**Kick-off: battery-powered crop-spraying drone**

Our customer is a spraying contractor that flies its own fleet and pays for every repair. Its present machines carry too little, and a bent arm grounds them for days. We plan 2,000 a year.

What it needs:
- A 45 L tank, emptied at up to 24 L/min, with the drop size set from the remote during flight. The pilot must know what is left to within a litre.
- It runs on the contractor's existing flight pack: 52 V, 29 Ah, 13.5 kg, body 220 x 142 x 328 mm. The pack has guide grooves and two carrying shoulders at its sides, and blade contacts under a head at its front.
- In hover with a full tank, the lift motors draw no more than 13.5 kW. One charge gives at least 4 minutes in the air at full weight.
- Take-off mass is at most 110 kg.
- Width and length over the turning rotors stay within 3.6 m, the size of the landing sheet.
- For the road, one person packs it without tools into 3.0 x 0.8 x 1.0 m, rotor blades still on.
- It lands in 100 mm stubble, sometimes with a full tank.
- It sees obstacles and holds its height over the crop by itself.
- It lives in pesticide, dust and rain at 0 to 45 °C, and is hosed down every evening.
- The contractor's mechanics change a blade, a leg or an arm with hand tools.

Factory cost should stay below 6,000 dollars without the pack.

We have machining, sheet-metal, plastics and electronics assembly in house. Outside suppliers do castings, forgings, extrusions, composites, rubber, large hollow plastics, springs, heat treatment and coating.

The designer's answer:

**How much rotor fits on the sheet**

I begin with weight, because it sets everything else. I budget 51 kg with the pack and an empty tank, so 96 kg full, or 942 N in hover. The 3.6 m limit decides how much air I can push down. Six rotors inside it, with 80 mm between neighbours, can be about 1.15 m across: 6.2 m² in all. Four stock 60 inch (1,524 mm) propellers give 7.3 m². The six would need about 8% more power, plus two more motors, controllers and arms, which the cost aim can't bear. I take four, though the aircraft then can't fly on after losing a motor. If one fails, the flight computer must stop the other three. It must also keep the aircraft inside a cleared field, 20 m further from the edge than it would fly on while falling, so that it comes down where nobody stands. At 10 m/s and 5 m up it falls for √(2 × 5 / 9.81) = 1.0 s and flies on by 10 m, so it stays 30 m inside. To spray a crop up to its edge, people must therefore be kept off the ground for 30 m around it too. The 20 m are for noticing the failure and for the tumbling. This hazard stays open until the customer has said whether it can keep that ground clear.

Each rotor then lifts 235 N. The air goes down at √(235 / (2 × 1.2 × 1.82)) = 7.3 m/s, so the ideal power is 942 × 7.3 = 6.9 kW. With blades, motors and controllers together at about half, that makes 13.5 kW, or 65 A a motor.

A direct-drive outrunner with a 138 x 26 mm stator turns each propeller; a gearbox would be one more thing to repair. At 0.213 N m per amp, hover takes 94 A in a phase, or 20 N m, against 25 rated and 40 peak. At the peak a rotor lifts about 470 N. With a gust I design for 600 N.

The shaft's head puts the lift into the lower of two 6003 bearings. In hover that is 235 N plus 120 N of spring preload. With an axial factor of 1.6 and a rating of 6 kN, I get (6,000 / 568)³ = 1,180 million turns, or 13,000 hours at 1,500 rpm.

Large rotors answer slowly in yaw. I therefore lean the front motors 2° and the rear ones 5° about their arms. A rear rotor adds 235 × sin 5° × 1.17 m = 24 N m to its own 20 N m of reaction. The lean also brings front and rear discs closer, to about 80 mm in plan.

**Four long arms in a 0.8 m gap**

The arms are 840 mm long, but their hinges stand only 500 mm apart fore and aft, so folded arms must pass each other. Side by side, the outer arm would have to clear the inner one's latch keeper, 53 + 25 = 78 mm further out on each side. That gives about 0.85 m, which is too wide. I stack them instead: the front hinges lie 83 mm above the rear ones, which leaves 33 mm between the tubes. An extruded riser and a post lift each front corner. A moulded clip on each rail holds one arm over the other between rubber rollers.

The arm is a bought carbon tube, 50 x 46 mm. At the socket's mouth it sees 600 N × 692 mm = 415 N m, and 415,000 / 3,480 mm³ = 119 MPa. The screw holes 23 mm further in weaken its top and bottom, so the tube's layup has yet to be worked out for them, and tested.

At the hinge the moment is 504 N m. The root's stop face keeps its casting draft and touches only near mid-height, so I count on the 16 mm pin alone. Each lug's bush then carries 504 / 0.038 = 13.3 kN, or 83 MPa on 16 x 10 mm, against about 250 that a composite bush bears when it isn't turning. A hand lever hooks over two set screws in the socket's tooth and pulls the faces together. The screws take up wear, and a sprung pin locks the lever.

Hinge roots and arm sockets are A356, gravity die-cast and brought to T6, because they carry this moment. Milling them from billet would break the cost aim at 8,000 of each a year. The root is symmetrical about its middle plane, so one tool serves all four corners. The motor mount, pressure die-cast in A380, is turned over in the same way.

Between the roots runs stock 50 x 30 x 2 mm box tube in 6061-T6, bonded and bolted. Welding would soften the tube and pull the hinges out of line. The rear beam carries about 600 N × (852 − 176) mm = 406 N m. At the holes for the power deck's screws that gives 406,000 / 3,480 mm³ = 117 MPa, against a yield of about 275.

**Heavy current, kept short**

In the body, controllers would need three 13 mm² phase leads down every arm. At the motor, two 8 mm² supply leads do, and the rotor blows on the fins. So each controller sits in a sealed, finned case on its motor mount. I estimate 75 W of transistor loss at rated torque and 45 K over the air, still to be tested.

The pack slides down behind the rear beam, where it can be changed with the tank in place, and balances the nose. It lands on two rubber buffers, plugs onto a floating socket, and a sprung pin drops in. Two copper bars of 28 x 5 mm share out 280 A, 2 A/mm² in the full section. A hood on a foam gasket covers them and the power board, with slit rubber seals for the cables. The leads, and on the rear arms a spray hose, cross the hinge close to the pin, so folding hardly pulls on them, and two slit rubber discs hold them inside each tube.

The nose holds the flight board on gel dampers in a closed metal case. The dome scanner, forward lidar, camera and lamps are bought, as are the radar below and the ultrasonic height sensor.

**From tank to drop**

Pressure nozzles tie drop size to flow. Spinning discs let the remote set it by speed, so I hang two under each rear rotor. At 24 L/min each disc gets 0.1 kg/s. At 12,000 rpm its rim runs at 42.7 m/s and needs 0.1 × 42.7² = 182 W, but the driver stops at 3 A, or 156 W, of which about 125 W reaches the liquid. The disc therefore slows to about 9,900 rpm and the drops coarsen. Full speed at full flow would take about 182 / 0.8 = 228 W, so the small sealed motor, its driver and its 4 A fuse must grow, unless the customer can do without it. I have yet to ask.

The tank is rotomoulded HDPE. A blow mould would cost too much for 2,000 a year. It sits between the rails, near the rotors' middle, so the balance hardly moves as it empties. Its floor slopes to a sump with two impeller pumps of 12 L/min each. The four feet stand on 50 kg weighing cells, and a two-channel meter reads the flow. The strainer screws out from below and is also the drain.

The legs are bent 28 mm tube, with the crossbars clamped on by moulded tees. Below the rear crossbar each leg kicks back and returns in a 140° bend, so that the skids bear to 395 mm behind the arm clips. They must, for the case that both front arms are folded and the rear ones spread. From front arms, rear arms, pack and the rest, in kg and mm, the empty aircraft then balances at (12.6 × 467 + 15.4 × 731 + 13.5 × 367 − 18.4 × 53) / 59.9 = 353 mm, or at 348 mm without the pack. Legs that ran straight down to the skids would bear only to 320 mm, and it would tip backward.

**Building it and getting back in**

The frame is bonded in a jig first. Then come legs, power deck and bars, arms, motors, nozzles, nose, hood, tank, propellers and pack. Motors are built and run on the bench, then bolted on from below. A propeller comes apart from above. A leg leaves with its two sockets, after the shoulder cover above it, four frame bolts, the tees and, on one side, the ties of the radar's lead.

An arm is slower. Its pin comes out after one circlip, but its leads end on the bars, under the hood, which lies under the tank. Tube, socket and mount are bonded, so they are replaced together.

**Against the brief**

The model doesn't yet have what the hover power still needs: it has the heavier castings, the 60 inch propellers and the 840 mm arms.

- 45 L tank: met, it holds about 50 L. 24 L/min: pumps and meter are sized for it; to be tested.
- Drop size from the remote: set by disc speed, to be tested; the top speed isn't available at full flow.
- Contents within a litre: to be tested.
- The contractor's pack: its body of 220 x 142 x 328 mm fits. I had no sizes for its grooves, shoulders and contacts, and the brief names no hole for the catch's pin, so guides, socket and catch must be checked against a measured pack.
- Take-off mass, 110 kg: met. My budget gives 96 kg, but the pieces and wires add up to nearly 60 kg empty, so I expect about 105.
- Hover power, 13.5 kW: met only at the budget mass. At 105 kg it rises by (105/96)^1.5 to about 15.4 kW: missed until weight comes out. Before release, lighter castings and larger propellers on longer arms must together bring it down to 13.5 kW, and still pack into 3.0 m. How much the castings can lose, and how far propellers and arms can grow, has yet to be worked out.
- 4 minutes: about 4.4 at that higher draw with the sprayer running, using 80% of the pack; to be tested.
- Over the rotors, 3.6 m: met, 3.24 m wide and 3.13 m long.
- Packed size: met, about 2.62 x 0.70 x 0.86 m with blades on.
- One person, no tools: met. One side folds first, front arm before rear. With both front arms folded and the rear ones spread, the empty aircraft still stands, with the pack in or out, but only 42 mm inside the end of its skids: ground that falls by more than about 4° to the rear would tip it. If the pack is out and both rear arms swing forward first, until their motors meet the spread front arms, the balance lies (12.6 × 736 + 15.4 × 390 + 18.4 × 53) / 46.4 = 350 mm ahead of the clips. The skids bear only to 328 mm there, so it would tip forward. They must be made to reach further at both ends.
- Stubble: met, 128 mm under the radar. Hard landings with a full tank: to be tested.
- Obstacles and height: sensors fitted; to be tested.
- Chemicals, dust, heat and hosing: to be tested.
- Repairs with hand tools: met for blades, legs and arms, though an arm means lifting the tank out.
- Cost: not costed; the parts list must be priced against the 6,000 dollars before release. Stock tube, shared casting tools, the rotomoulded tank and bought motors and arm tubes serve it.

design.py (build123d, millimetres) builds the pieces and their assembly, and ends with product, the parts list, where each made piece names the folder of its shop programs. Its other words: bodies: what moves as one, the first standing still; joins: how the copies of a body hold; joints: a tree, each at 0 in the pose drawn; flexible: thin and springy; stops: copies that meet at the end of a range; order: each copy with the way it comes from, and how far; show: about six seconds of the product at work; bends: pressed aside as the other moves; carries: the load of its use; yearly: how many are made in a year; spec: the ratings, loads, sizes and flows of such a product; drives: what moves each axis; tools: tool points with their payload; balances: it walks, flies, swims or balances; harnesses: wires and cables with their ends, holds and runs, cut to length. Part 1 of 5:

FILE: design.py
"""Agricultural spraying quadcopter: 45 L tank, folding arms, 60 inch rotors, four disc atomisers."""

from collections import defaultdict, namedtuple
from functools import cache
from math import acos, asin, atan2, cos, degrees, hypot, radians, sin, tan

from build123d import *


DRAFT = 1.0
RIB_DRAFT = 0.6  # ribs, bores and rims
SHUT_OFF = 3.5  # edges and windows at which a mould's halves shut on each other
WALL = 2.5  # mouldings and die castings
WALL_R, RIB_R = WALL / 2, 0.8  # inside corners of mouldings: between walls, and at ribs and small bosses
CUT, KEEP = Mode.SUBTRACT, Mode.INTERSECT
X, Y, Z = Vector(1, 0, 0), Vector(0, 1, 0), Vector(0, 0, 1)
BOTH = (1, -1)
PITCH = {3: 0.5, 4: 0.7, 5: 0.8, 6: 1.0, 8: 1.25}  # ISO metric coarse
CLEAR = {3: 3.4, 4: 4.5, 5: 5.5, 6: 6.6}  # ISO 273 medium

# Skeleton. On an arm, u runs outward from the hinge, and v toward the latch.
ARM_ANGLE, ARM_LENGTH, HINGE_OFFSET = 39, 840, 38
MOTOR_X, FRONT_MOTOR_Y, REAR_MOTOR_Y = 852, -812, 804
FRONT_Z, REAR_Z = 627, 544
FRONT_ROLL, REAR_ROLL = 2, 5  # the motors lean about their arms, for yaw
ARM_COS, ARM_SIN = cos(radians(ARM_ANGLE)), sin(radians(ARM_ANGLE))
HINGE_X = MOTOR_X - ARM_LENGTH * ARM_COS + HINGE_OFFSET * ARM_SIN
FRONT_Y = FRONT_MOTOR_Y + ARM_LENGTH * ARM_SIN + HINGE_OFFSET * ARM_COS
REAR_Y = REAR_MOTOR_Y - ARM_LENGTH * ARM_SIN - HINGE_OFFSET * ARM_COS

# Frame. Sizes of the root are from the hinge's axis: x outboard, y away from the aircraft's middle.
BOX_W, BOX_H, BOX_WALL, BOX_R = 30, 50, 2, 2  # stock box tube
ROOT_HALF, SLOT_HALF, SLOT_FLOOR, ROOT_TAB = 31, 25.15, 45, -53  # 0.15 of glue line on the tubes
RAIL_IN, BEAM_IN, BEAM_OFF, LEG_OFF = 43, 30, 30, 56
RAIL_X = HINGE_X - RAIL_IN
RAIL_FROM, RAIL_TO = FRONT_Y - 72, REAR_Y - 20
RAIL_BOLTS = [(-RAIL_IN, -45), (-RAIL_IN, -29)]
BEAM_BOLT, LEG_BOLTS = (-79, 28), [(-RAIL_IN, 28), (-79, LEG_OFF)]
ROOT_COVER_SCREW = (-15, 61)
CRUSH_SLEEVE = (12, 7, BOX_H - 2 * BOX_WALL - 0.2)  # outside, bore, length
RIVET_NUTS = {4: (6, 8.7, 4.5), 5: (7, 9.8, 5.5)}  # hole, length as set, thread
RISER_LENGTH, RISER_OFF = 60, 42
POST_BOLT, POST_D = RAIL_BOLTS[0], 16  # a front root's second foot
FRAME_UNDER = REAR_Z - ROOT_HALF
CLIP_X, CLIP_SEAT, CLIP_TIP, CLIP_HALF, CLIP_SCREW, CLIP_JAW = 256, 25.2, 274, 12, 12, 35.5
CLIP_PAD_X, CLIP_PAD_Z, CLIP_PAD_D, CLIP_PAD_LENGTH = CLIP_X + 11, 27, 8, 20  # past the tube's middle; each gives 2 as it passes

# Folding joint
JOINT_U, SOCKET_FLOOR, SOCKET_END, SOCKET_D, SOCKET_SCREW_U = 42, 62, 148, 59, 125
LUG_R, LUG_IN, LUG_OUT, KNUCKLE_R, KNUCKLE_HALF, LATTICE_V, LATTICE_END = 20, 14, 24, 21, 36.5, -50, 88
HINGE_D, BUSH_D, BUSH_LENGTH, BUSH_FLANGE = 16, 18, 11, 24  # ISO 3547 bushes
HINGE_FIT, HINGE_BORE, HINGE_HEAD, HINGE_GRIP, HINGE_PIN = HINGE_D - 0.02, 9, (22, 2.5), 2 * KNUCKLE_HALF + 0.5, 77
CIRCLIP_GROOVE, CIRCLIP_T = (15.2, 1.1), 1  # DIN 471 16 x 1
LEVER_U, LEVER_V, LEVER_PIN, LEVER_LENGTH, LEVER_OPEN = 92, 41, 6, 109, 61
EAR_R, EAR_HALF, LEVER_HALF, TOOTH_REACH = 9, 14, 20, 22
SETTERS, SETTER_LENGTH = [(LEVER_V - 2.5, 5.5 * s) for s in BOTH], 10  # set screws in the tooth
RING_U, RING_W, BAND_U, BAND_W, BAND_T, CATCH_TRAVEL = 184, 16, 322, 38, 1.5, 5
KEEPER_NOSE, KEEPER_RAMP = 12, 30
TUBE_D, TUBE_WALL, TUBE_SEAT = 50, 2, 50.2  # 0.1 of glue line
GUIDE_U, GUIDE_T, GUIDE_HOLES = (260, 625), 6, [(12.5, (9, 0)), (12, (-10, 0))]
GUIDE_D, GUIDE_SLIT = TUBE_D - 2 * TUBE_WALL + 0.6, 3

# Arm's end: x outward from the motor's axis, y toward the controller
SLEEVE_FROM, SLEEVE_FLOOR, SLEEVE_D, PAD_Z, HEAD_HALF = -268, -175, 57, 38, 31
MOTOR_BOLTS = [(26 * a, 26 * b) for a in BOTH for b in BOTH]
GUARD_SCREWS, GUARD_T, HOSE_X, HOSE_HOLE = (-205, -98), 1.5, -131, 20
NOZZLE_X, STALK_SCREW, CHEVRON_X = (-250, -8), 11, -165
ESC_FROM, ESC_TO, ESC_SEAT, ESC_FLOOR, ESC_TOP, ESC_HALF = -225, -72, 31, 70, 92, 37.5
ESC_MID = (ESC_FROM + ESC_TO) / 2
ESC_SCREWS = [(ESC_MID + 71 * a, 32 * b) for a in BOTH for b in BOTH]
PHASE_PITCH, FET_X = 21.6, (12, 37)  # the half bridges, and their high and low transistors
ESC_BOARD, ESC_BOARD_HOLES = (132, 66), [(x, y * s) for x, y in ((61, PHASE_PITCH / 2), (-7, 27), (-61, 27)) for s in BOTH]
FIN_PITCH, FIN_T, BUMPER = 6.4, 1.8, (-206, -173)
PORT_Y, PHASE_PORTS, OUTLET_PORT = 42, (-7, 7.5, 22), -21
ESC_PORTS = [(ESC_TO, z, 1, 9) for z in PHASE_PORTS] + [(ESC_TO, OUTLET_PORT, 1, 8), (ESC_FROM, 0, -1, 8)]  # place, side, hole
BOARD_T, ESC_GAP, LID_T, ESC_STOP_D = 1.6, 3.5, 1.5, 6
THERMAL_PAD, THERMAL_GAP, TAB_X = (10, 64, 1), 0.7, [x - 2.65 for x in FET_X]  # squeezed by 30% under the transistors' tabs
PLINTHS = [(FET_X[0] - 1, 2), (TAB_X[1], 1)]  # middle, and the pads that lie side by side on it
SHUNT_PAD, SHUNT_PADS = (10, 10, 1), [(60.5, k * PHASE_PITCH) for k in (-1, 0, 1)]  # under the shunts' ground vias
ESC_FEED, ESC_SIGNAL, PHASE_PAD, ESC_OUTLETS = (-18, 7), (-7, 0), 25.5, [(-50, -22, 0), (-44, 22, 180)]  # on the board
FEED_HOLE, PHASE_HOLE = 4.4, 5.4  # for AWG8 and AWG6
POD_PROFILE = [(55, -50, 0.6), (73, -18, 0.55), (81, 12, 0.5), (83, 26, 0.4), (75, 51, 0.7), (71, 76, 0.97)]  # half width, height, roundness
POD_TOP, POD_BACK, POD_SCREWS = 70, -64, ((54, 49.8), (-26, 30.55))  # a screw's height, and the wall that it enters
POD_DRAIN = (-15, -30)
POD_LAND = [(30, -44), (39.5, -36), (47.5, -28), (52, -17), (50.5, 0), (58, 26), (49.5, 36), (47.5, 50), (49.5, 76)]  # (y, z): blunts the inner edge of the arm's opening

# Motor, heights over the arm's axis
BASE_R, STATOR_BORE, STATOR_D, STATOR_FROM, STATOR_TO, BASE_TOP = 50, 96, 138, 79, 105, 104
SHAFT_D, BEARING_D, BEARING_W, BEARING_Z = 17, 35, 10, (52, 94)  # 6003 bearings
WAVE_WASHER = (34.5, 28, 1.5)  # outside, bore, fitted height; 3 high when free
SHAFT_WASHER = (21, 8.4, 4)  # DIN 7349 M8, which bridges the bell's bore
BELL_D, BELL_FIT, RING_FROM, RING_TO, BELL_TOP = 152, 147, 75, 112, 119.5
BELL_PINS, BELL_PIN_Z, VENT_Z, VENT_H, VENT_CUTTER, VENT_R = 12, 109, 113, 3.5, 32, 84
CLAMP_T, BLADE_T, WASHER_T, BLADE_PIVOT, PIVOT_D, PROPELLER_D, CAMBER = 8, 11.8, 1, 42, 10, 1524, 0.035
HUB_GAP, HUB_POST, HUB_WALL, HUB_STOCK = 14, 5, 3, 0.5
DISC_SPRING, SPRING_SEAT = (20, 10.2, 0.5, 0.9), 0.5  # DIN 2093 C 20: 1.15 high when free, 250 N in its gap of 0.7
HUB_X, HUB_Y = 11, 17
CLAMP_SCREWS = [(HUB_X * a, HUB_Y * b) for a in BOTH for b in BOTH]
BLADE_SWING = 107  # each way, until the root meets the hub block
HUB_H = 2 * CLAMP_T + HUB_GAP
BLADE_ROWS = [(12, 17, 17, 10, 0), (30, 20, 21, 10, 2), (60, 25, 39, 11, 10), (100, 31, 64, 11, 17), (150, 34, 80, 10, 20), (230, 34, 76, 9, 17), (330, 32, 66, 7.5, 13.5),
              (450, 28, 53, 6, 10.5), (570, 22, 41, 4.5, 8.5), (660, 14, 33, 3.2, 7), (PROPELLER_D / 2 - BLADE_PIVOT, 3, 28, 2, 6)]  # span, nose, tail, thickness, pitch

# Nozzle, heights from the top of its stalk, x toward its valve
STALK_H, BODY_H, BODY_STEP, BODY_D, BODY_NECK, BODY_BORE, BODY_MOUTH, BODY_ROOF = 100, 97, 37, 69, 65, 61, 40, 3
BODY_SLOTS, BODY_SLOT_CUTTER, BODY_SLOT_R, BODY_SLOT_Z = 6, 10, 36.3, (-20, -8)
BODY_SCREW_R, VALVE_X, VALVE_HALF, VALVE_INLET, TEE_BRANCH = 26, 41, 13, -14, 20
VALVE_SCREWS = [(VALVE_X + 8, 8 * s) for s in BOTH]
CONE_H, DISC_D, DISC_TEETH, SMALL_MOTOR_SCREW, HUB_WAIST = 13, 68, 36, 9.5, 6.5
HUB_WASHER, MOTOR_SOCKET = (9, 4.3, 0.8), 72  # ISO 7089 M4; the mouth of the motor's M12 socket
PUSH_FIT, FEED_FIT = 0.15, 0.08  # the grip of push-in collets and seals on the nylon and the steel pipe
FEED_D, FEED_WALL, FEED_PORT, FEED_R, FEED_ANGLE, FEED_TAIL = 6, 0.5, 16, 12, 70, 10
FEED_DROP, FEED_CLAMP = BODY_H + 3.5 + FEED_PORT, (4, 6)  # its straight run, and its set screw
SPRAY_PIPE = (10, 1.5, 61)  # diameter, wall, length

# Landing gear
LEG_D, LEG_WALL, LEG_SPLAY, LEG_RAKE, LEG_BEND = 28, 1.5, 10, 92, 62  # bend radius
SKID_FOOT, SKID_ARCH, SKID_RISE = 250, 175, 94
LEG_KNEE, SKID_TAIL = 172, 570  # a rear leg kicks back from its knee, so that the skids bear to 395 behind the middle
LEG_SEAT, LEG_SOCKET_FLOOR, LEG_SOCKET_H, LEG_CROSS_BOLT = 28.2, 10, 60, 46
BAR_D, BAR_WALL, BAR_GAP, FRONT_BAR_Z, REAR_BAR_Z = 20, 1.5, 18, 316, 245
TEE_SCREWS, TEE_BAR_SCREW = [(29, 20), (22, -21)], 48
RADAR_DROP, RADAR_FROM, RADAR_TO, HANGER_SCREW = 70, -60, 57, 11
LEG_DROP = FRAME_UNDER - LEG_D / 2
LEG_WAY = Vector(LEG_DROP * tan(radians(LEG_SPLAY)), LEG_RAKE, -LEG_DROP).normalized()  # of the rear right leg

# Tank and pumps
TANK_WALL, TANK_BOTTOM, TANK_LEDGE, TANK_TOP = 3, 280, 598, 772
TANK_FRONT, TANK_BACK, TANK_LOW_HALF, TANK_HIGH_HALF, CHANNEL_Y = -197, 243, 158, 193, -183
NECK_AT, NECK_D, NECK_TOP, NECK_MOUTH, TANK_MOUTH = (62, 60), 176, 795, 146, 174
CELL_X, CELL_Y, CELL_SCREWS, CELL_HALF, CELL_H = 176, (-152, 78), (38, 54), 14, 18
FOOT_D, FOOT_H, FOOT_PEG, FOOT_NECK, FOOT_STUD = 20, 10, (10, 14), (5, 3, 10), 10  # peg: diameter, length; neck: diameter, from, to
FOOT_PLATE, FOOT_RECESS, FOOT_THREAD = (32, 7.5, FOOT_H + 1), 18, FOOT_STUD - 2.5  # plate: diameter, from, to; its recess takes the rivet nut's flange
CELL_LOCK = (-5.5, CELL_H - 6.5)  # this screw lies in the foot's neck with 1 of play
SUMP_Y, SUMP_DEPTH, SUMP_R, OUTLET_D = -123, 34, 1.5, 22
DRAIN_D, DRAIN_Y, DRAIN_H, DRAIN_THREAD = 32, 5.5, 6, (25, 1.5)
CLOSED_NUTS = {4: (6, 4, 10, 9, 1), 6: (9, 6, 14, 16, 1)}  # hole, thread, length, flange, floor
FOAM_T, FOAM_GAP, STOP_D, CAP_GAP = 2.5, 1.6, 7.4, 3.2  # foam gaskets are squeezed by 36%, flat rubber by 17%
SUMP_SCREWS = [(x * s, 29 * t) for s in BOTH for x in (14, 108) for t in BOTH]
PUMP_X, PUMP_TILT, PUMP_DROP, VOLUTE_FROM, VOLUTE_TO, PUMP_END, PUMP_EAR_R = 81, 20, 16, 32, 56, 123, 34
PUMP_OUTLET, PUMP_SPOUT = 45, 60
CAP_GASKET, PUMP_GASKET, DRAIN_GASKET = (NECK_D - 1, NECK_MOUTH + 10, 5), (61, 53, 1.2), (31, 25, 1.2)  # outside, bore, thickness
METER_Z, METER_Y, METER_PORT, METER_SCREW = 439, -203, 19, 35

# Nose
BULKHEAD_Y, BULKHEAD_T = FRONT_Y - SLOT_FLOOR, 3
CASE_HALF, CASE_Z, CASE_FRONT, BRACKET_Y, BRACKET_T = 121, (517, 652), -380, -386, 2.5
BULKHEAD_SCREWS = [(x, FRONT_Z) for x in (-90, -30, 30, 90)]
CASE_SCREWS = [(115 * s, z) for s in BOTH for z in (532, 590)]
BRACKET_SCREWS = [(106 * s, z) for s in BOTH for z in (562, 632)]
FLIGHT_BOARD, FLIGHT_Z, FLIGHT_HOLES = (150, 66), 588, [(70 * a, 28 * b) for a in BOTH for b in BOTH]
FLIGHT_PLUGS = {"J1": (-1.5, -16.5), "J2": (41, 27), "J3": (-47, 27), "J4": (-3, -28), "J5": (-50, -27), "J6": (48, -27), "J7": (-66, 8), "J8": (66, 16), "J9": (42, -15), "J10": (20, -21)}
NOSE_PORTS, TRUNK_PORT, AERIAL_PORT = [(-44, 636), (44, 636), (-49, 529), (0, 529), (49, 529)], (0, 570), (108, -335)
FLIGHT_PORT, STATIC_PORT, DAMPER = (-27, 566), (70, 570), (8, 8, 5)  # the damper's diameter, height and stud
RADIO_AERIAL, RADIO_AT = (10, 80, 1), (-182, 570)
COWL_Y, COWL_WALL, COLLAR_TOP, DECK_Z, CHIN_Z = -420, 3, 749, 746, 536
COWL_ROWS = [(530, 46, 46, 61), (585, 56, 49, 87), (635, 65, 50, 95), (655, 68, 50, 95), (671, 71, 46, 87),
             (677, 76, 44, 84), (688, 74, 41, 77), (705, 59, 33, 64), (716, 44, 22, 48)]  # height, reach from the parting, half width there, half width
TAIL_ROWS = [(650, 112, 52, 97.5), (671, 100, 44, 87), (688, 84, 38, 77), (705, 68, 30, 64), (716, 58, 20, 48), (738, 38, 14, 34)]
CHEEK_SLOPE, SIDE_SLOPE = 1.15, 0.05
COWL_SCREWS = [(x * s, z) for x, z in ((22, 677), (45, 574)) for s in BOTH]
WINDOW_HALF, WINDOW_TOP, DOME_D, DOME_TOP, LAMP_X = 31, 663, 82, 855, 49
LIDAR_SCREWS, DOME_SCREWS = [(0, 565), (0, 610)], [(18 * s, COWL_Y) for s in BOTH]
CHIN_SCREWS = [(x + 9 * s, y) for x, y in ((-LAMP_X, -426), (0, -404), (LAMP_X, -426)) for s in BOTH]
SHOULDER_PLAN = [(92, -403), (112, -403), (129, -398), (193, -394), (228, -374), (228, -296), (205, -270), (205, -240), (92, -240)]
SHOULDER_TOP, TOWER_AT, TOWER_TOP, SHOULDER_SCREW_X = 667, (161, -311), 729, 108

# Supply
DECK_HALF, DECK_FROM, DECK_T, DECK_TOP = 98, 104, 4, REAR_Z - BOX_H / 2
DECK_SCREW_X, HOOD_SCREWS, SONAR_AT = 60, [(92 * s, y) for s in BOTH for y in (111, 253)], (0, 145)
POWER_BOARD, POWER_Y, POWER_HOLES = (120, 66), 146, [(55 * a, 28 * b) for a in BOTH for b in BOTH]
POWER_PLUGS = {"J1": (2.5, 24), "J2": (36, -12), "J3": (51, -21), "J4": (-52, -21), "J5": (-52, 15), "J6": (51, 15), "J7": (-40, -14), "J8": (38, 8), "J9": (-38, 8),
               "J10": (51, -9), "J11": (-52, -9), "J12": (-52, 3), "J13": (51, 3), "J14": (-45, 27)}
HOOD_HALF, HOOD_BACK, HOOD_TOP, SEAL_T, SEAL_TOP, SEAL_BITE, SOCKET_NECK = 84, 259, 590, 6, 584, 1.2, 578
BUS_Y, BUS_Z, BUS_T, BUS_SCREW, BUS_LUGS = (232, 200), 540, 5, 10, [(42 * a, 7 * b) for a in BOTH for b in BOTH]
BUS_TAP, SOCKET_SCREWS, PLUG_Z = (25, 0), [(25 * s, 216) for s in BOTH], 612
BATTERY_HALF, BATTERY_Y, BATTERY_Z, GUIDE_LENGTH, GUIDE_SCREWS = 110, (298, 440), (337, 665), 200, [(96, 14 * s) for s in BOTH]
GUIDE_CATCH, BUFFER, PLUG_GAP = (118.4, 32), (7.5, 18, 3), 1.5
BATTERY_TAPER, GROOVE_FLARE = (12, 40), (7, 75)  # lead-ins at the pack's foot: by how much, and how high


# Features that the pieces share. Each works on the part that is being built.


def spot(axis, a, b, h):
    """The point (a, b) of a sketch that lies square to axis, at h along it."""
    return {"z": Vector(a, b, h), "y": Vector(a, h, b), "x": Vector(h, a, b)}[axis]


def rect(a0, a1, b0, b1, r=0):
    return [(a0, b0, r), (a1, b0, r), (a1, b1, r), (a0, b1, r)]


def centred(wide, high, r=0):
    return rect(-wide / 2, wide / 2, -high / 2, high / 2, r)


def mirrored(half):
    """A whole outline from its right half."""
    return half + [(-p[0], *p[1:]) for p in reversed(half)]


def polar(r, angle):
    return r * cos(radians(angle)), r * sin(radians(angle))


def corners(points):
    """Each corner of an outline (a, b, radius), with the ways in and out."""
    flat = [Vector(*p[:2]) for p in points]
    for k, p in enumerate(flat):
        yield p, (p - flat[k - 1]).normalized(), (flat[(k + 1) % len(flat)] - p).normalized(), points[k][2] if len(points[k]) > 2 else 0


def inset(points, by):
    """The outline moved inward."""
    turn = 1 if sum(p[0] * q[1] - p[1] * q[0] for p, q in zip(points, points[1:] + points[:1])) > 0 else -1
    moved = []
    for p, a, b, r in corners(points):
        q = p + Z.cross(a + b) * (turn * by / (1 + a.dot(b)))
        moved.append((q.X, q.Y, r and max(r - by * (1 if a.cross(b).Z * turn > 0 else -1), 0.3)))
    return moved


def sketch(points, h=0, axis="z"):
    """The face inside an outline with rounded corners."""
    stops = []
    for p, a, b, r in corners(points):
        half = acos(max(-1, min(1, a.dot(b)))) / 2
        arc = [p - a * r * tan(half), p + (b - a).normalized() * r * (1 / cos(half) - 1), p + b * r * tan(half)] if r else [p]
        stops.append([spot(axis, q.X, q.Y, h) for q in arc])
    edges = []
    for here, there in zip(stops, stops[1:] + stops[:1]):
        if len(here) == 3:
            edges.append(Edge.make_three_point_arc(*here))
        if (there[0] - here[-1]).length > 1e-6:
            edges.append(Edge.make_line(here[-1], there[0]))
    return Face(Wire(edges))


def pad(points, start, end, axis="z", draft=0, mode=Mode.ADD, at=Location()):
    """An extrusion that narrows from start to end by its draft."""
    if draft:
        far = inset(points, abs(end - start) * tan(radians(draft)))
        return loft([at * sketch(points, start, axis), at * sketch(far, end, axis)], ruled=True, mode=mode)
    return extrude(at * sketch(points, start, axis), abs(end - start), dir=way(at, spot(axis, 0, 0, end - start)), mode=mode)


def twin_pad(points, half, axis="z", draft=DRAFT, mode=Mode.ADD, middle=0):
    """An extrusion to both sides of the parting, drafted each way."""
    far = inset(points, half * tan(radians(draft)))
    return loft([sketch(far, middle - half, axis), sketch(points, middle, axis), sketch(far, middle + half, axis)], ruled=True, mode=mode)


def boss(d, centres, start, end, axis="z", draft=0, mode=Mode.ADD):
    """Round bosses or holes that narrow from start to end."""
    length, made = abs(end - start), []
    for centre in centres if isinstance(centres, list) else [centres]:
        plane = Plane(spot(axis, *centre, start), z_dir=spot(axis, 0, 0, end - start))
        made.append(Solid.make_cone(d / 2, d / 2 - length * tan(radians(draft)), length, plane) if draft else Solid.make_cylinder(d / 2, length, plane))
    return add(made, mode=mode)


def turned(profile, mode=Mode.ADD, at=Location()):
    """A profile (radius, height) revolved about z."""
    return revolve(at * sketch(profile, 0, "y"), Axis.Z.located(at), mode=mode)


def pattern(feature, count, mode=Mode.ADD, start=0):
    return add([Rot(0, 0, start + 360 * k / count) * feature for k in range(count)], mode=mode)


def sharp_edges(part, turn=60, inside=True):
    """The inside or outside corners at which two faces turn by more than that angle."""
    sides, found = defaultdict(list), ShapeList()
    for face in part.faces():
        for edge in face.edges():
            sides[edge].append(face)
    for edge, faces in sides.items():
        a, b = (face.normal_at(edge @ 0.5) for face in (faces[0], faces[-1]))
        if a.get_angle(b) > turn and (a.cross(b).dot(edge % 0.5) < 0) == inside:
            found.append(edge)
    return found


def point(place, *at):
    return (place * Pos(*at)).position


def way(place, along):
    return (point(place, along) - place.position).normalized()


Bore = namedtuple("Bore", "at along d depth tap pitch ream sink", defaults=(0, 0, False, 0))
O = (0, 0)


def tapped(at, along, size, depth, pitch=None):
    """A thread of that depth in a hole that is drilled three pitches deeper."""
    pitch = pitch or PITCH[size]
    return Bore(at, along, size, depth + 3 * pitch, depth, pitch)


def nut_hole(at, along, size):
    """Through one wall of a box tube, for a rivet nut whose head lies flush."""
    hole = RIVET_NUTS[size][0]
    return Bore(at, along, hole, BOX_WALL + 3, sink=hole + 1.2)


def drill(bores):
    tools = []
    for b in bores:
        plane = Plane(b.at, z_dir=b.along)
        tools.append(Solid.make_cylinder((b.d - b.pitch) / 2, b.depth, plane))
    add(tools, mode=CUT)
    if threads := [Solid.make_cylinder(b.d / 2, b.tap, Plane(b.at, z_dir=b.along)) for b in bores if b.tap]:
        add(threads, mode=CUT)
    if sinks := [Solid.make_cone(b.sink / 2, b.sink / 2 - 1, 1, Plane(b.at, z_dir=b.along)) for b in bores if b.sink]:
        add(sinks, mode=CUT)


# Frame and landing gear


def rail_bores(hand):
    bolts = [Bore((0, y, BOX_H / 2), -Z, CLEAR[6], BOX_H + 3) for y in [REAR_Y + b[1] for b in RAIL_BOLTS] + [FRONT_Y - b[1] for b in (POST_BOLT, LEG_BOLTS[0])]]
    clip = [Bore((t * BOX_W / 2, 0, CLIP_SCREW * s), -X * t, d, BOX_WALL + 5) for s in BOTH for t, d in ((hand, 4.5), (-hand, 9))]  # the heads pass the inner wall
    return bolts + clip + [nut_hole((0, y + along, BOX_H / 2), -Z, 5) for y in CELL_Y for along in CELL_SCREWS]


def beam_bores(front):
    bores = [Bore((s * (HINGE_X + x), y - BEAM_OFF, BOX_H / 2), -Z, CLEAR[6], BOX_H + 3) for s in BOTH for x, y in (BEAM_BOLT, LEG_BOLTS[0])]
    if front:
        return bores + [nut_hole((x, BOX_W / 2, 0), -Y, 5) for x, _ in BULKHEAD_SCREWS] + [nut_hole((s * SHOULDER_SCREW_X, 0, BOX_H / 2), -Z, 4) for s in BOTH]
    return bores + [nut_hole((s * x, BOX_W / 2, z), -Y, 5) for s in BOTH for x, z in GUIDE_SCREWS] + [nut_hole((x, 0, -BOX_H / 2), Z, 5) for x in (-DECK_SCREW_X, 0, DECK_SCREW_X)]


def box_tube(start, end, axis):
    section = rect(-BOX_W / 2, BOX_W / 2, -BOX_H / 2, BOX_H / 2, BOX_R)
    pad(section, start, end, axis)
    pad(inset(section, BOX_WALL), start, end, axis, mode=CUT)


@cache
def make_side_rail(hand):
    with BuildPart() as rail:
        box_tube(RAIL_FROM, RAIL_TO, "y")
        drill(rail_bores(hand))
    return rail.part


@cache
def make_cross_beam(front):
    with BuildPart() as beam:
        box_tube(BEAM_IN - HINGE_X, HINGE_X - BEAM_IN, "x")
        drill(beam_bores(front))
    return beam.part


def on_root(u, v, r=0):
    """A point of the spread arm, in the root's sketch."""
    return u * ARM_COS - (v + HINGE_OFFSET) * ARM_SIN, u * ARM_SIN + (v + HINGE_OFFSET) * ARM_COS, r


ROOT_BORES = [
    Bore((0, 0, KNUCKLE_HALF), -Z, BUSH_D, 2 * KNUCKLE_HALF + 8, ream=True),
    Bore((*on_root(LEVER_U, LEVER_V)[:2], EAR_HALF), -Z, LEVER_PIN + 0.05, 33, ream=True),
    *[Bore((*at, ROOT_HALF), -Z, CLEAR[6], 66) for at in [*RAIL_BOLTS, BEAM_BOLT, *LEG_BOLTS]],
    *[tapped((*ROOT_COVER_SCREW, ROOT_HALF * s), -Z * s, 4, 10) for s in BOTH],
]


def root_core():
    """The room between the root's cheeks, as cast."""
    with BuildPart() as core:
        pad(rect(-110, 50, 1 - SLOT_HALF, SLOT_HALF - 1), ROOT_TAB - 1, 70, "y", DRAFT)
        pad([(-120, -60), (60, -60), (60, 70), (6.5, 70), (-8, SLOT_FLOOR - 1), (-120, SLOT_FLOOR - 1)], -30, 30, mode=KEEP)
    return core.part


@cache
def make_hinge_root(cast=False):
    """Corner of the frame: its cheeks take rail, beam and the arm's lugs. Turned over, it serves the other hand."""
    inner, outer = LEVER_V - EAR_R, LEVER_V + EAR_R
    with BuildPart() as root:
        twin_pad([(-58, ROOT_TAB, 5), (-28, ROOT_TAB, 5), (-28, -20, 8), (9, -12, 12), on_root(JOINT_U, -31, 3), on_root(JOINT_U, 31), (-27, 68, 10), (-95, 68, 8), (-95, 15, 6), (-58, -8, 10)], ROOT_HALF)
        twin_pad([on_root(26, 28), on_root(JOINT_U - 2, 28), on_root(JOINT_U - 2, inner), on_root(LEVER_U + EAR_R, inner, EAR_R), on_root(LEVER_U + EAR_R, outer, EAR_R), on_root(78, outer, 20), on_root(34, 41, 6)], EAR_HALF)
        twin_pad([(-34, -KNUCKLE_R, 5), (KNUCKLE_R, -KNUCKLE_R, KNUCKLE_R), (KNUCKLE_R, KNUCKLE_R, KNUCKLE_R), (-12, KNUCKLE_R, 20), (-34, 9, 5)], KNUCKLE_HALF)
        add(root_core(), mode=CUT)
        for s in BOTH:
            pad(rect(-69, -24, 50, 63.5, 4), s * ROOT_HALF, s * 3, draft=3, mode=CUT)
        if not cast:
            pad(rect(-110, 50, -SLOT_HALF, SLOT_HALF), ROOT_TAB - 1, SLOT_FLOOR, "y", mode=CUT)
            drill(ROOT_BORES)
    return root.part


RISER_TOP = FRONT_Z - ROOT_HALF - REAR_Z
RISER_OUTLINE = [(-46, -ROOT_HALF), (20, -ROOT_HALF), (44, RISER_TOP - 6.5), (13, RISER_TOP - 6.5), (13, RISER_TOP), (-46, RISER_TOP)]
RISER_VOIDS = [rect(-15.2, 15.2, -25, 25.3), rect(-42, -19, -26, 8), rect(-41.2, -19, 12, 47), [(-15, 29), (15, 29), (7, 47), (-15, 47)], [(19.5, 29), (34, 29), (38, 41.5), (14, 41.5)], [(19, -16), (32, 25), (19, 25)]]
RISER_BORES = [Bore((x + RAIL_IN, s * (y - RISER_OFF), RISER_TOP), -Z, CLEAR[6], 87) for x, y in LEG_BOLTS for s in BOTH]


@cache
def make_riser():
    """Lifts a front root over the rail, so that the folded arms pass each other."""
    with BuildPart() as riser:
        pad(RISER_OUTLINE, -RISER_LENGTH / 2, RISER_LENGTH / 2, "y")
        for void in RISER_VOIDS:
            pad(void, -RISER_LENGTH / 2, RISER_LENGTH / 2, "y", mode=CUT)
        drill(RISER_BORES)
    return riser.part


RISER_POST, ROOT_SPACER = (POST_D, CRUSH_SLEEVE[1], RISER_TOP - BOX_H / 2), (*CRUSH_SLEEVE[:2], 2 * SLOT_HALF - 0.1)


def make_riser_post():
    """Stands 87 behind the riser's middle, so that the two take a front rotor's pitching moment as a couple"""
    return make_ring(*RISER_POST)


def make_root_spacer():
    return make_ring(*ROOT_SPACER)


CLIP_BACK = RAIL_X + BOX_W / 2
CLIP_PADS = [(CLIP_PAD_X, z + CLIP_PAD_Z * s) for z in (REAR_Z, FRONT_Z) for s in BOTH]


@cache
def make_arm_clip():
    """Two ribbed seats for the folded arms, with a rubber roller keyed into each jaw's tip."""
    low, high, throat = REAR_Z - CLIP_JAW, FRONT_Z + CLIP_JAW, CLIP_X - CLIP_SEAT
    seats = [p for z in (REAR_Z, FRONT_Z) for p in ((CLIP_TIP, z - CLIP_SEAT, 2), (throat, z - CLIP_SEAT, CLIP_SEAT), (throat, z + CLIP_SEAT, CLIP_SEAT), (CLIP_TIP, z + CLIP_SEAT, 2))]
    levels = [low, REAR_Z - CLIP_SCREW, REAR_Z + CLIP_SCREW, (REAR_Z + FRONT_Z) / 2, FRONT_Z - 12, FRONT_Z + 12, high]
    with BuildPart() as pockets:
        for z0, z1 in zip(levels, levels[1:]):
            behind_seat = z1 - z0 == 2 * CLIP_SCREW
            for x0, x1 in [(CLIP_BACK + 3, 210)] + ([(212, 243)] if behind_seat else [(212, 225), (227, 243), (245, CLIP_TIP - 2.5)]):
                pad(rect(x0, x1, max(z0 + 1, low + 2.5), min(z1 - 1, high - 2.5), 1.5), CLIP_HALF, 1.25, "y", DRAFT)
        boss(2 * CLIP_SEAT + 5.5, [(CLIP_X, REAR_Z), (CLIP_X, FRONT_Z)], CLIP_HALF, 0, "y", -DRAFT, CUT)
        for z in (REAR_Z, FRONT_Z):
            pad(rect(CLIP_PAD_X - 6, CLIP_TIP, z - CLIP_JAW + 2, z + CLIP_JAW - 2), CLIP_HALF, 0, "y", -DRAFT, CUT)
        fillet(sharp_edges(pockets.part, inside=False).filter_by_position(Axis.Y, 2, CLIP_HALF - 2), 1.5)
        fillet(pockets.edges().group_by(Axis.Y, tol_digits=2)[0], WALL_R)
    screws = [(0, REAR_Z + CLIP_SCREW * s) for s in BOTH]
    with BuildPart() as clip:
        twin_pad([(CLIP_BACK - 2, low), (CLIP_TIP, low, 2), *seats, (CLIP_TIP, high, 2), (CLIP_BACK - 2, high)], CLIP_HALF, "y")
        split(bisect_by=Plane.YZ.offset(CLIP_BACK))
        add([pockets.part, pockets.part.mirror(Plane.XZ)], mode=CUT)
        for s in BOTH:
            boss(CLIP_PAD_D - 0.4, CLIP_PADS, 0, s * CLIP_HALF, "y", -RIB_DRAFT, CUT)
        boss(8.5, screws, CLIP_BACK + 1, CLIP_BACK + 16, "x")
        boss(3.4, screws, CLIP_BACK, CLIP_BACK + 15.6, "x", RIB_DRAFT, CUT)
    return clip.part


LEG_FRAME = Plane((0, 0, 0), x_dir=Y.cross(LEG_WAY), z_dir=LEG_WAY).location  # z runs down the leg
LEG_FLANGE = LEG_FRAME.inverse()  # the frame's underside, seen from the leg


def leg_socket_bores(hand):
    flange = [Bore(point(LEG_FLANGE, x + RAIL_IN, y - LEG_OFF, 0), way(LEG_FLANGE, -Z), CLEAR[6], 9) for x, y in LEG_BOLTS]
    return [b._replace(at=(hand * b.at.X, b.at.Y, b.at.Z), along=Vector(hand * b.along.X, b.along.Y, b.along.Z)) for b in flange] + [Bore((20, 0, LEG_CROSS_BOLT), -X, CLEAR[5], 43)]


@cache
def make_leg_socket(hand, cast=False):
    with BuildPart() as socket:
        boss(36.5, O, -6, LEG_SOCKET_H, draft=DRAFT)
        pad(rect(-19.4, 19.4, -6.5, 6.5, 2), -6, LEG_SOCKET_H - 4, draft=DRAFT)
        pad([(21, 21, 12), (-46, 21, 8), (-46, -12, 8), (-12, -39, 8), (21, -39, 8)], 0, -5, draft=17, at=LEG_FLANGE)
        split(bisect_by=Plane(LEG_FLANGE), keep=Keep.BOTTOM)
        boss(27.2, O, LEG_SOCKET_H, 6, draft=DRAFT, mode=CUT)
        if hand < 0:
            mirror(about=Plane.YZ, mode=Mode.REPLACE)
        if not cast:
            boss(LEG_SEAT, O, LEG_SOCKET_H, LEG_SOCKET_FLOOR, mode=CUT)
            drill(leg_socket_bores(hand))
    return socket.part


def leg_top(sx, sy):
    return Vector(sx * RAIL_X, (REAR_Y if sy > 0 else FRONT_Y) + sy * LEG_OFF, FRAME_UNDER)


def leg_way(sx, sy):
    return Vector(sx * LEG_WAY.X, sy * LEG_WAY.Y, LEG_WAY.Z)


def on_leg(sx, sy, z):
    return leg_top(sx, sy) + leg_way(sx, sy) * ((z - FRAME_UNDER) / LEG_WAY.Z)


def leg_corners():
    """The loop's centre line in its own plane, from the front end."""
    slant, halves = 1 / cos(radians(LEG_SPLAY)), []
    for sy in (-1, 1):
        top = Vector(0, leg_top(1, sy).Y, 0)
        heel = top + Vector(0, sy * LEG_RAKE, -LEG_DROP * slant)
        down = (heel - top).normalized()
        bends = [heel] if sy < 0 else [heel - down * LEG_KNEE, Vector(0, SKID_TAIL - 4, heel.Z)]
        halves.append([top + down * LEG_SOCKET_FLOOR, *bends, Vector(0, sy * SKID_FOOT - 4, heel.Z), Vector(0, sy * SKID_ARCH - 4, heel.Z + SKID_RISE * slant)])
    return halves[0] + halves[1][::-1]


def leg_bores():
    line = leg_corners()
    return [Bore(a + (b - a).normalized() * (LEG_CROSS_BOLT - LEG_SOCKET_FLOOR) + X * LEG_D / 2, -X, CLEAR[5], LEG_D + 3) for a, b in (line[:2], line[:-3:-1])]


def pipe(path, d, wall):
    """A tube swept along a path."""
    with BuildSketch(Plane(path @ 0, z_dir=path % 0)) as section:
        Circle(d / 2)
        Circle(d / 2 - wall, mode=CUT)
    return sweep(section.sketch, path)


@cache
def make_leg_loop():
    with BuildLine() as centre:
        FilletPolyline(*leg_corners(), radius=LEG_BEND)
    with BuildPart() as leg:
        pipe(centre.wire(), LEG_D, LEG_WALL)
        drill(leg_bores())
    return leg.part


def bar_half(z):
    return round(on_leg(1, 1, z).X - BAR_GAP)


HANGER_X = (RADAR_FROM - 6, RADAR_TO + 6)


def bar_bores(z):
    bores = [Bore((s * (on_leg(1, 1, z).X - TEE_BAR_SCREW), 0, BAR_D / 2), -Z, CLEAR[4], BAR_D + 3) for s in BOTH]
    level = Vector(0, LEG_RAKE, LEG_DROP).normalized()
    return bores + [Bore(X * x + level * BAR_D / 2, -level, CLEAR[4], BAR_D + 3) for x in HANGER_X if z == REAR_BAR_Z]


@cache
def make_crossbar(z):
    with BuildPart() as bar:
        boss(BAR_D, O, -bar_half(z), bar_half(z), "x")
        boss(BAR_D - 2 * BAR_WALL, O, -bar_half(z), bar_half(z), "x", mode=CUT)
        drill(bar_bores(z))
    return bar.part


@cache
def make_tee_half(hand):
    """Half of the clamp between leg and crossbar: x along the bar, y up."""
    up_leg, along_bar = Rot(0, 0, -degrees(asin(LEG_WAY.X))) * Rot(-90, 0, 0), Rot(0, 90, 0)
    with BuildPart() as tee:
        turned([(0, -30), (13, -30), (17, -29), (17, 32), (13, 33), (0, 33)], at=up_leg * Rot(0, 0, 90))
        turned([(0, 0), (12.8, 0), (12.8, 65), (9, 66), (0, 66)], at=along_bar)
        fillet(sharp_edges(tee.part, 30), WALL_R)
        pad([(6, -29), (26, -29, 5), (62, -11), (62, 11), (31, 28, 5), (12, 29)], 0, 3.2, draft=3)
        split(bisect_by=Plane.XY.offset(0.2))  # the halves stand apart, so that they squeeze
        fillet(sharp_edges(tee.part, 30).filter_by_position(Axis.Z, 3, 4), WALL_R)
        boss(10, (TEE_BAR_SCREW, 0), 2, 13.5, draft=DRAFT)
        turned(rect(0, LEG_D / 2, -40, 40), CUT, up_leg * Rot(0, 0, 90))
        turned(rect(0, BAR_D / 2, 0, 70), CUT, along_bar)
        boss(CLEAR[4], [*TEE_SCREWS, (TEE_BAR_SCREW, 0)], 0, 14, draft=-RIB_DRAFT, mode=CUT)
        if hand < 0:
            mirror(about=Plane.XZ, mode=Mode.REPLACE)
    return tee.part


HANGER_BORES = [Bore((15, 0, 6), -X, CLEAR[4], 33)]


@cache
def make_radar_hanger(cast=False):
    with BuildPart() as hanger:
        pad(mirrored([(19, -RADAR_DROP - 9, 6), (19, -45, 20), (11, -8)]), 0, 3.5, draft=2)
        pad(rect(-13.6, 13.6, -13.4, 13.4, 9), 0, 12, draft=DRAFT)
        boss(BAR_D + 0.25, O, 0, 12, draft=-RIB_DRAFT, mode=CUT)
        boss(CLEAR[3], [(HANGER_SCREW * s, -RADAR_DROP) for s in BOTH], 0, 4, draft=-DRAFT, mode=CUT)
        if not cast:
            drill(HANGER_BORES)
    return hanger.part


# Folding joint

SOCKET_BORES = [
    Bore((0, -HINGE_OFFSET, LUG_OUT), -Z, BUSH_D, 2 * LUG_OUT + 8, ream=True),
    *[tapped((SOCKET_SCREW_U, 0, s * ROOT_HALF), -Z * s, 5, 9) for s in BOTH],
    *[tapped((LEVER_U + TOOTH_REACH - 1, *at), -X, 8, 13) for at in SETTERS],
]
LUG_BACK, LUG_FRONT = -HINGE_OFFSET - LUG_R, LUG_R - HINGE_OFFSET


def lattice():
    """Eight three-cornered pockets round a star of ribs, and the gap between the lugs as cast."""
    middle, wide, high = (JOINT_U + LATTICE_END) / 2, 20.5, 28.5
    rim = [(wide, 0), (wide, high), (0, high), (-wide, high), (-wide, 0), (-wide, -high), (0, -high), (wide, -high)]
    with BuildPart() as pockets:
        for a, b in zip(rim, rim[1:] + rim[:1]):
            pad(inset([(middle, 0, 3), (middle + a[0], a[1], 3), (middle + b[0], b[1], 3)], 1.5), LATTICE_V, -31, "y", 1.5)
        pad(rect(-LUG_R - 5, JOINT_U - 2, 1 - LUG_IN, LUG_IN - 1), LUG_BACK - 1, LUG_FRONT + 2, "y", DRAFT)
    return pockets.part


def socket_core():
    with BuildPart() as core:
        turned([(0, JOINT_U - 4), (21.5, JOINT_U - 4), (22, SOCKET_FLOOR + 1), (23, SOCKET_FLOOR + 1), (24.4, SOCKET_END + 1), (0, SOCKET_END + 1)], at=Rot(0, 90, 0))
    return core.part


@cache
def make_arm_socket(cast=False):
    with BuildPart() as socket:
        turned([(0, JOINT_U + 2), (SOCKET_D / 2, JOINT_U + 2), (SOCKET_D / 2, SOCKET_END - 1), (SOCKET_D / 2 - 1, SOCKET_END), (0, SOCKET_END)], at=Rot(0, 90, 0))
        twin_pad([(JOINT_U - 1, LATTICE_V), (LATTICE_END, LATTICE_V, 3), (LATTICE_END, -18), (JOINT_U + 7, -18), (JOINT_U + 7, 30.5, 2), (JOINT_U - 1, 30.5)], ROOT_HALF)
        twin_pad([(-LUG_R, LUG_BACK, LUG_R), (8, LUG_BACK, 40), (JOINT_U - 1, LATTICE_V + 0.5), (JOINT_U + 2, LATTICE_V + 0.5), (JOINT_U + 2, LUG_FRONT), (-LUG_R, LUG_FRONT, LUG_R)], LUG_OUT + 1)
        twin_pad([(LEVER_U + 10.5, 25), (LEVER_U + TOOTH_REACH + 5, 25), (LEVER_U + TOOTH_REACH - 1, 33), (LEVER_U + TOOTH_REACH - 1, LEVER_V + 4.5, 1), (LEVER_U + 11, LEVER_V + 4.5, 1)], 12)
        for s in BOTH:
            boss(12, (SOCKET_SCREW_U, 0), s * 26, s * ROOT_HALF, draft=3)
        add([lattice(), socket_core()], mode=CUT)
        if not cast:
            for cut in (rect(-60, 40, LUG_OUT, 40), rect(-60, 40, -40, -LUG_OUT), rect(-60, 40, -LUG_IN, LUG_IN), rect(LUG_FRONT + 1, 40, -40, 40)):
                pad(cut, -LUG_R - 1, JOINT_U, "x", mode=CUT)
            boss(TUBE_SEAT, O, SOCKET_END, SOCKET_FLOOR, "x", mode=CUT)
            boss(TUBE_SEAT + 1, O, SOCKET_END, SOCKET_END - 1, "x", 45, CUT)
            drill(SOCKET_BORES)
    return socket.part


@cache
def make_hinge_pin():
    r, (head, high), (groove, wide) = HINGE_FIT / 2, HINGE_HEAD, CIRCLIP_GROOVE
    with BuildPart() as pin:
        turned([(HINGE_BORE / 2, -high), (head / 2, -high), (head / 2, 0), (r, 0), (r, HINGE_PIN - 0.8), (r - 0.8, HINGE_PIN), (HINGE_BORE / 2, HINGE_PIN)])
        turned(rect(groove / 2, r, HINGE_GRIP, HINGE_GRIP + wide), CUT)
    return pin.part


LEVER_BORES = [Bore((0, 0, LEVER_HALF), -Z, LEVER_PIN + 0.05, 44, ream=True), tapped((LEVER_LENGTH, 0, 0), -X, 8, 10, 1.0)]
LEVER_UNDER, LEVER_ROOF = -8, 7
LEVER_OUTLINE = [(-9, -LEVER_HALF, 2), (27, -LEVER_HALF, 3), (56, -9, 10), (LEVER_LENGTH, -9, 2), (LEVER_LENGTH, 9, 2), (56, 9, 10), (27, LEVER_HALF, 3), (-9, LEVER_HALF, 2)]
LEVER_HEEL = Plane((-8.9, LEVER_UNDER, 0), z_dir=polar(1, -SHUT_OFF))  # the die's halves shut across the fork on this


@cache
def make_latch_lever(cast=False):
    """Its first pocket hooks over the set screws of the socket's tooth, just past dead centre; the second takes the keeper."""
    with BuildPart() as lever:
        pad(LEVER_OUTLINE, LEVER_UNDER, 10, "y", DRAFT)
        split(bisect_by=LEVER_HEEL)
        pad(rect(-14, TOOTH_REACH + 0.16, -EAR_HALF - 0.7, EAR_HALF + 0.7, 1), LEVER_UNDER, LEVER_ROOF, "y", DRAFT, CUT)
        pad(rect(-14, 6.5, -EAR_HALF - 0.55, EAR_HALF + 0.55), 10, LEVER_ROOF, "y", DRAFT, CUT)
        pad([(28.4, -16, 1), (55.5, -6.3, 10), (LEVER_LENGTH - 6, -6.3, 1), (LEVER_LENGTH - 6, 6.3, 1), (55.5, 6.3, 10), (28.4, 16, 1)], LEVER_UNDER, LEVER_ROOF, "y", 2, CUT)
        pad(rect(RING_U - LEVER_U - 9.5, RING_U - LEVER_U + 9.5, -5.5, 5.5, 0.5), 10, LEVER_ROOF, "y", 2, CUT)  # for the keeper's nose
        if not cast:
            drill(LEVER_BORES)
    return lever.part


@cache
def make_keeper_ring():
    """Its nose has a ramp, which lifts the catch's pin as the lever is pushed shut."""
    top, foot = LEVER_V + KEEPER_NOSE, LEVER_V + 3
    with BuildPart() as ring:
        for s in BOTH:
            boss(57, O, 0, s * RING_W / 2, draft=DRAFT)
        twin_pad([(-4.8, 26), (4.8, 26), (4.8, top, 2), (-4.8, top, 2)], RING_W / 2)
        pad([(foot, RING_W / 2), (top, RING_W / 2), (top, RING_W / 2 - (top - foot) * tan(radians(KEEPER_RAMP)))], -5, 5, "x", mode=CUT)
        for s in BOTH:
            boss(TUBE_SEAT, O, 0, s * RING_W / 2, draft=-RIB_DRAFT, mode=CUT)
            boss(4.7, (0, LEVER_V), 0, s * RING_W / 2, draft=-RIB_DRAFT, mode=CUT)
            boss(4.2, [(0, 35), (0, 29.5)], 0, s * RING_W / 2, draft=-RIB_DRAFT, mode=CUT)
        boss(4.2, (0, top - 5), 0, -RING_W / 2, draft=-RIB_DRAFT, mode=CUT)
    return ring.part


@cache
def make_ring(d, bore, height):
    """Bands, washers, sleeves, pipes and round gaskets."""
    with BuildPart() as ring:
        with BuildSketch():
            Circle(d / 2)
            Circle(bore / 2, mode=CUT)
        extrude(amount=height)
    return ring.part


def make_arm_band():
    return make_ring(TUBE_D + 2 * BAND_T, TUBE_D, BAND_W)


def make_bearing_spacer():
    return make_ring(22, SHAFT_D + 0.2, BEARING_Z[1] - BEARING_Z[0] - BEARING_W)


def make_crush_sleeve():
    return make_ring(*CRUSH_SLEEVE)


def make_spray_pipe():
    return make_ring(SPRAY_PIPE[0], SPRAY_PIPE[0] - 2 * SPRAY_PIPE[1], SPRAY_PIPE[2])


def make_cap_gasket():
    return make_ring(*CAP_GASKET)


def make_pump_gasket():
    return make_ring(*PUMP_GASKET)


GUIDE_SLITS = [(at, (GUIDE_D / 2 * s, 0)) for (_, at), s in zip(GUIDE_HOLES, BOTH)]


@cache
def make_cable_guide():
    """A slit rubber disc. It is clipped round the leads and the hose at the tube's mouth, and pushed down along them"""
    with BuildPart() as guide:
        boss(GUIDE_D, O, 0, GUIDE_T)
        for (d, at), (_, rim) in zip(GUIDE_HOLES, GUIDE_SLITS):
            boss(d, at, 0, GUIDE_T, mode=CUT)
            pad(rect(at[0], rim[0], -GUIDE_SLIT / 2, GUIDE_SLIT / 2), 0, GUIDE_T, mode=CUT)
    return guide.part


@cache
def make_arm_tube(roll):
    """The holes for the mount's four screws are turned against the socket's, and so set the motor's lean."""
    with BuildPart() as tube:
        boss(TUBE_D, O, SOCKET_FLOOR, ARM_LENGTH + SLEEVE_FLOOR, "x")
        boss(TUBE_D - 2 * TUBE_WALL, O, 0, ARM_LENGTH, "x", mode=CUT)
        boss(5.2, (SOCKET_SCREW_U, 0), -30, 30, mode=CUT)
        for x, _ in STALK_SCREWS[:2]:
            turned(rect(0, 2.55, -30, 30), CUT, Pos(ARM_LENGTH + x, 0) * Rot(roll, 0, 0))
    return tube.part


# Motor mount, controller and pod

STALK_SCREWS = [(x + STALK_SCREW * s, 0) for x in NOZZLE_X for s in BOTH]

MOUNT_BORES = [
    *[Bore((*at, s * PAD_Z), -Z * s, CLEAR[5], PAD_Z + 2) for s in BOTH for at in MOTOR_BOLTS],
    *[tapped((*at, s * PAD_Z), -Z * s, 5, 15) for s in BOTH for at in STALK_SCREWS],
    *[tapped((x, 0, s * PAD_Z), -Z * s, 5, 18) for s in BOTH for x in GUARD_SCREWS],
    *[tapped((0, s * HEAD_HALF, t * POD_SCREWS[1][0]), -Y * s, 4, 8) for s in BOTH for t in BOTH],
    *[Bore((x, ESC_SEAT, z), -Y, CLEAR[3], 7) for x, z in ESC_SCREWS],
]


def mount_core():
    with BuildPart() as core:
        boss(49.6, O, SLEEVE_FROM - 1, -32, "x", RIB_DRAFT)
    return core.part


def mount_window():
    """The leads' way from the tube to the controller's lid."""
    with BuildPart() as window:
        pad(rect(-174, -100, -17, 17, 6), ESC_SEAT + 1, 14.5, "y", 2)
    return window.part


def mount_chevrons():
    """Two shallow arrowheads and the lines between them, on the sleeve's free side."""
    with BuildPart() as grooves:
        for s in BOTH:
            arrow = [(20, 0), (42, 15), (47, 15), (25, 0), (47, -15), (42, -15)]
            for outline in ([(CHEVRON_X + s * x, z) for x, z in arrow], rect(CHEVRON_X - 19, CHEVRON_X + 19, 3 * s, 5.5 * s)):
                pad(outline, -SLEEVE_D / 2 - 0.5, -22.5, "y", 3)
        boss(SLEEVE_D - 1.2, O, SLEEVE_FROM, 0, "x", mode=CUT)
    return grooves.part


@cache
def make_motor_mount(cast=False):
    """Sleeve, controller seat and motor head in one. Turned over, it serves the other hand."""
    with BuildPart() as mount:
        turned([(0, SLEEVE_FROM), (SLEEVE_D / 2, SLEEVE_FROM), (SLEEVE_D / 2, -30), (0, -30)], at=Rot(0, 90, 0))
        twin_pad(rect(-HEAD_HALF, HEAD_HALF, -HEAD_HALF, HEAD_HALF, 5), PAD_Z)
        twin_pad(rect(ESC_FROM, ESC_TO, 26.5, ESC_SEAT + 2), ESC_HALF)
        twin_pad(rect(-171, -108, -14, 14, 8), PAD_Z)
        twin_pad(rect(NOZZLE_X[0] - 2.3, NOZZLE_X[0] + 2.3, -20, 20, 1.5), PAD_Z)  # under the inner stalk's rim
        for s in BOTH:
            boss(10.5, STALK_SCREWS[:2] + [(x, 0) for x in GUARD_SCREWS], s * 26, s * PAD_Z, draft=DRAFT)
            pad(rect(-167, -112, -10, 10, 6), 0, s * PAD_Z, draft=-RIB_DRAFT, mode=CUT)  # the hose's way out
            for t in BOTH:
                pad([(x, t * y, 2.5) for x, y in ((-28, 1.6), (27.5, 1.6), (27.5, 22), (22, 22), (19, 25.8), (-19, 25.8), (-22, 22), (-28, 22))], s * PAD_Z, s * 2, draft=DRAFT, mode=CUT)
            boss(9.6, STALK_SCREWS[2:], 0, s * PAD_Z, draft=DRAFT)
            pad(rect(NOZZLE_X[1] - 1.9, NOZZLE_X[1] + 1.9, -28, 28), 0, s * PAD_Z, draft=DRAFT)  # under the outer stalk's rim
            boss(5, [(x, 14 * t) for x in (-19, 12) for t in BOTH], 0, s * 3, draft=-3, mode=CUT)  # drains
        split(bisect_by=Plane.XZ.offset(-ESC_SEAT))
        add([mount_core(), mount_window(), mount_chevrons()], mode=CUT)
        if not cast:
            boss(TUBE_SEAT, O, SLEEVE_FROM, SLEEVE_FLOOR, "x", mode=CUT)
            boss(TUBE_SEAT + 1, O, SLEEVE_FROM, SLEEVE_FROM + 1, "x", 45, CUT)
            drill(MOUNT_BORES)
    return mount.part


ESC_POSTS = [(ESC_MID + x, z) for x, z in ESC_BOARD_HOLES]
LID_FACE = ESC_SEAT + LID_T
ESC_RIM = LID_FACE + FOAM_GAP
ESC_BORES = [
    *[tapped((x, LID_FACE, z), Y, 3, 8) for x, z in ESC_SCREWS],
    *[tapped((x, ESC_FLOOR - ESC_GAP, z), Y, 3, 6) for x, z in ESC_POSTS],
    *[Bore((x, PORT_Y, z), -X * s, d, 6.5) for x, z, s, d in ESC_PORTS],
]
BUMPER_PLAN = rect(*BUMPER, -36.5, 36.5)


def bumper_room():
    with BuildPart() as room:
        loft([sketch(inset(BUMPER_PLAN, 3), ESC_FLOOR - 1, "y"), sketch(inset(BUMPER_PLAN, 3.5), ESC_TOP - 3, "y"), sketch(rect(BUMPER[0] + 6, BUMPER[1] - 6, -25, 25), ESC_TOP + 4, "y")], ruled=True)
    return room.part


@cache
def make_controller_case(cast=False):
    plan, back = rect(ESC_FROM, ESC_TO, -ESC_HALF, ESC_HALF, 5), ESC_FLOOR + 3
    corner = [(74, 28.4, 1), (67.6, 28.4, 3), (67.6, ESC_HALF - WALL, 1)]  # leaves metal round a screw
    fins = [x for k in range(23) if not BUMPER[0] - 3 < (x := ESC_TO - 6 - k * FIN_PITCH) < BUMPER[1] + 3]
    plinths = [(x, 0, count * THERMAL_PAD[0], THERMAL_PAD[1]) for x, count in PLINTHS] + [(*at, *SHUNT_PAD[:2]) for at in SHUNT_PADS]
    with BuildPart() as fin:
        pad(rect(-FIN_T / 2 - 0.3, FIN_T / 2 + 0.3, -36.5, 36.5), back, ESC_TOP, "y", DRAFT)
        pad([(back, -38), (ESC_TOP - 7, -38), (ESC_TOP + 1, -31), (ESC_TOP + 1, 31), (ESC_TOP - 7, 38), (back, 38)], -3, 3, "x", mode=KEEP)
    with BuildPart() as case:
        pad(plan, ESC_RIM, back, "y", DRAFT)
        add([Pos(x, 0, 0) * fin.part for x in fins])
        loft([sketch(BUMPER_PLAN, back, "y"), sketch(inset(BUMPER_PLAN, 0.4), ESC_TOP - 2, "y"), sketch(rect(BUMPER[0] + 4, BUMPER[1] - 4, -26, 26), ESC_TOP + 7, "y")], ruled=True)
        for z in (-12, 12):
            pad(rect(BUMPER[1] - 1, fins[0], z - 1.2, z + 1.2), back, ESC_TOP - 2, "y", DRAFT)
        boss(9, ESC_POSTS, back, back + 7, "y", 2)
        pad([(ESC_MID + x, *rest) for x, *rest in mirrored([(x, -z, r) for x, z, r in corner[::-1]] + corner)], ESC_RIM, ESC_FLOOR, "y", DRAFT, CUT)
        add(bumper_room(), mode=CUT)
        boss(7, ESC_POSTS, ESC_FLOOR + 1, ESC_FLOOR - ESC_GAP, "y", 2)
        for x, z, wide, long in plinths:  # these take the heat of transistors and shunts
            pad(centred(wide, long, 1), ESC_FLOOR - ESC_GAP + THERMAL_GAP, ESC_FLOOR, "y", -3, at=Pos(ESC_MID + x, 0, z))
        boss(ESC_STOP_D, ESC_SCREWS, ESC_RIM, LID_FACE, "y", 3)  # these set the gasket's squeeze
        if not cast:
            drill(ESC_BORES)
    return case.part


LID_OUTLINE, LID_SCREWS = centred(ESC_TO - ESC_FROM, 2 * ESC_HALF, 5), [(x - ESC_MID, z) for x, z in ESC_SCREWS]
LID_PORTS = [(8, [(ESC_FEED[0], s * ESC_FEED[1]) for s in BOTH]), (6, [ESC_SIGNAL])]
LID_HOLES = [(CLEAR[3], LID_SCREWS), *LID_PORTS]
LID_MOUTH = mirrored([(63, -32), (71, -24), (71, 24), (63, 32)])


@cache
def make_controller_lid():
    """Shuts the controller off from the arm's bore and its hose"""
    with BuildPart() as lid:
        plate(LID_OUTLINE, LID_HOLES, 0, LID_T)
    return lid.part


@cache
def make_controller_gasket():
    return foam_gasket(LID_OUTLINE, LID_MOUTH, LID_SCREWS, ESC_STOP_D)


GUARD_OUTLINE = [(-214, -15, 4), (-89, -15, 4), (-76, 22, 4), (-76, 82, 4), (-222, 82, 4), (-222, 22, 4)]
GUARD_SLOTS, GUARD_SLOT_W = [((x, 34), (x + 22, 72)) for x in range(-208, -100, 20)], 8


@cache
def make_controller_guard():
    with BuildPart() as guard:
        with BuildSketch():
            add(sketch(GUARD_OUTLINE))
            for a, b in GUARD_SLOTS:
                SlotCenterPoint((Vector(a) + Vector(b)) / 2, b, GUARD_SLOT_W, mode=CUT)
            with Locations([(x, 0) for x in GUARD_SCREWS]):
                Circle(CLEAR[5] / 2, mode=CUT)
            with Locations((HOSE_X, 0)):
                Circle(HOSE_HOLE / 2, mode=CUT)
        extrude(amount=GUARD_T / 2, both=True)
    return guard.part


def bare_board(size, holes, leads=()):
    with BuildPart() as board:
        with BuildSketch():
            Rectangle(*size)
            with Locations(holes):
                Circle(1.6, mode=CUT)
            for d, centres in leads:
                with Locations(centres):
                    Circle(d / 2, mode=CUT)
        extrude(amount=BOARD_T)
    return board.part
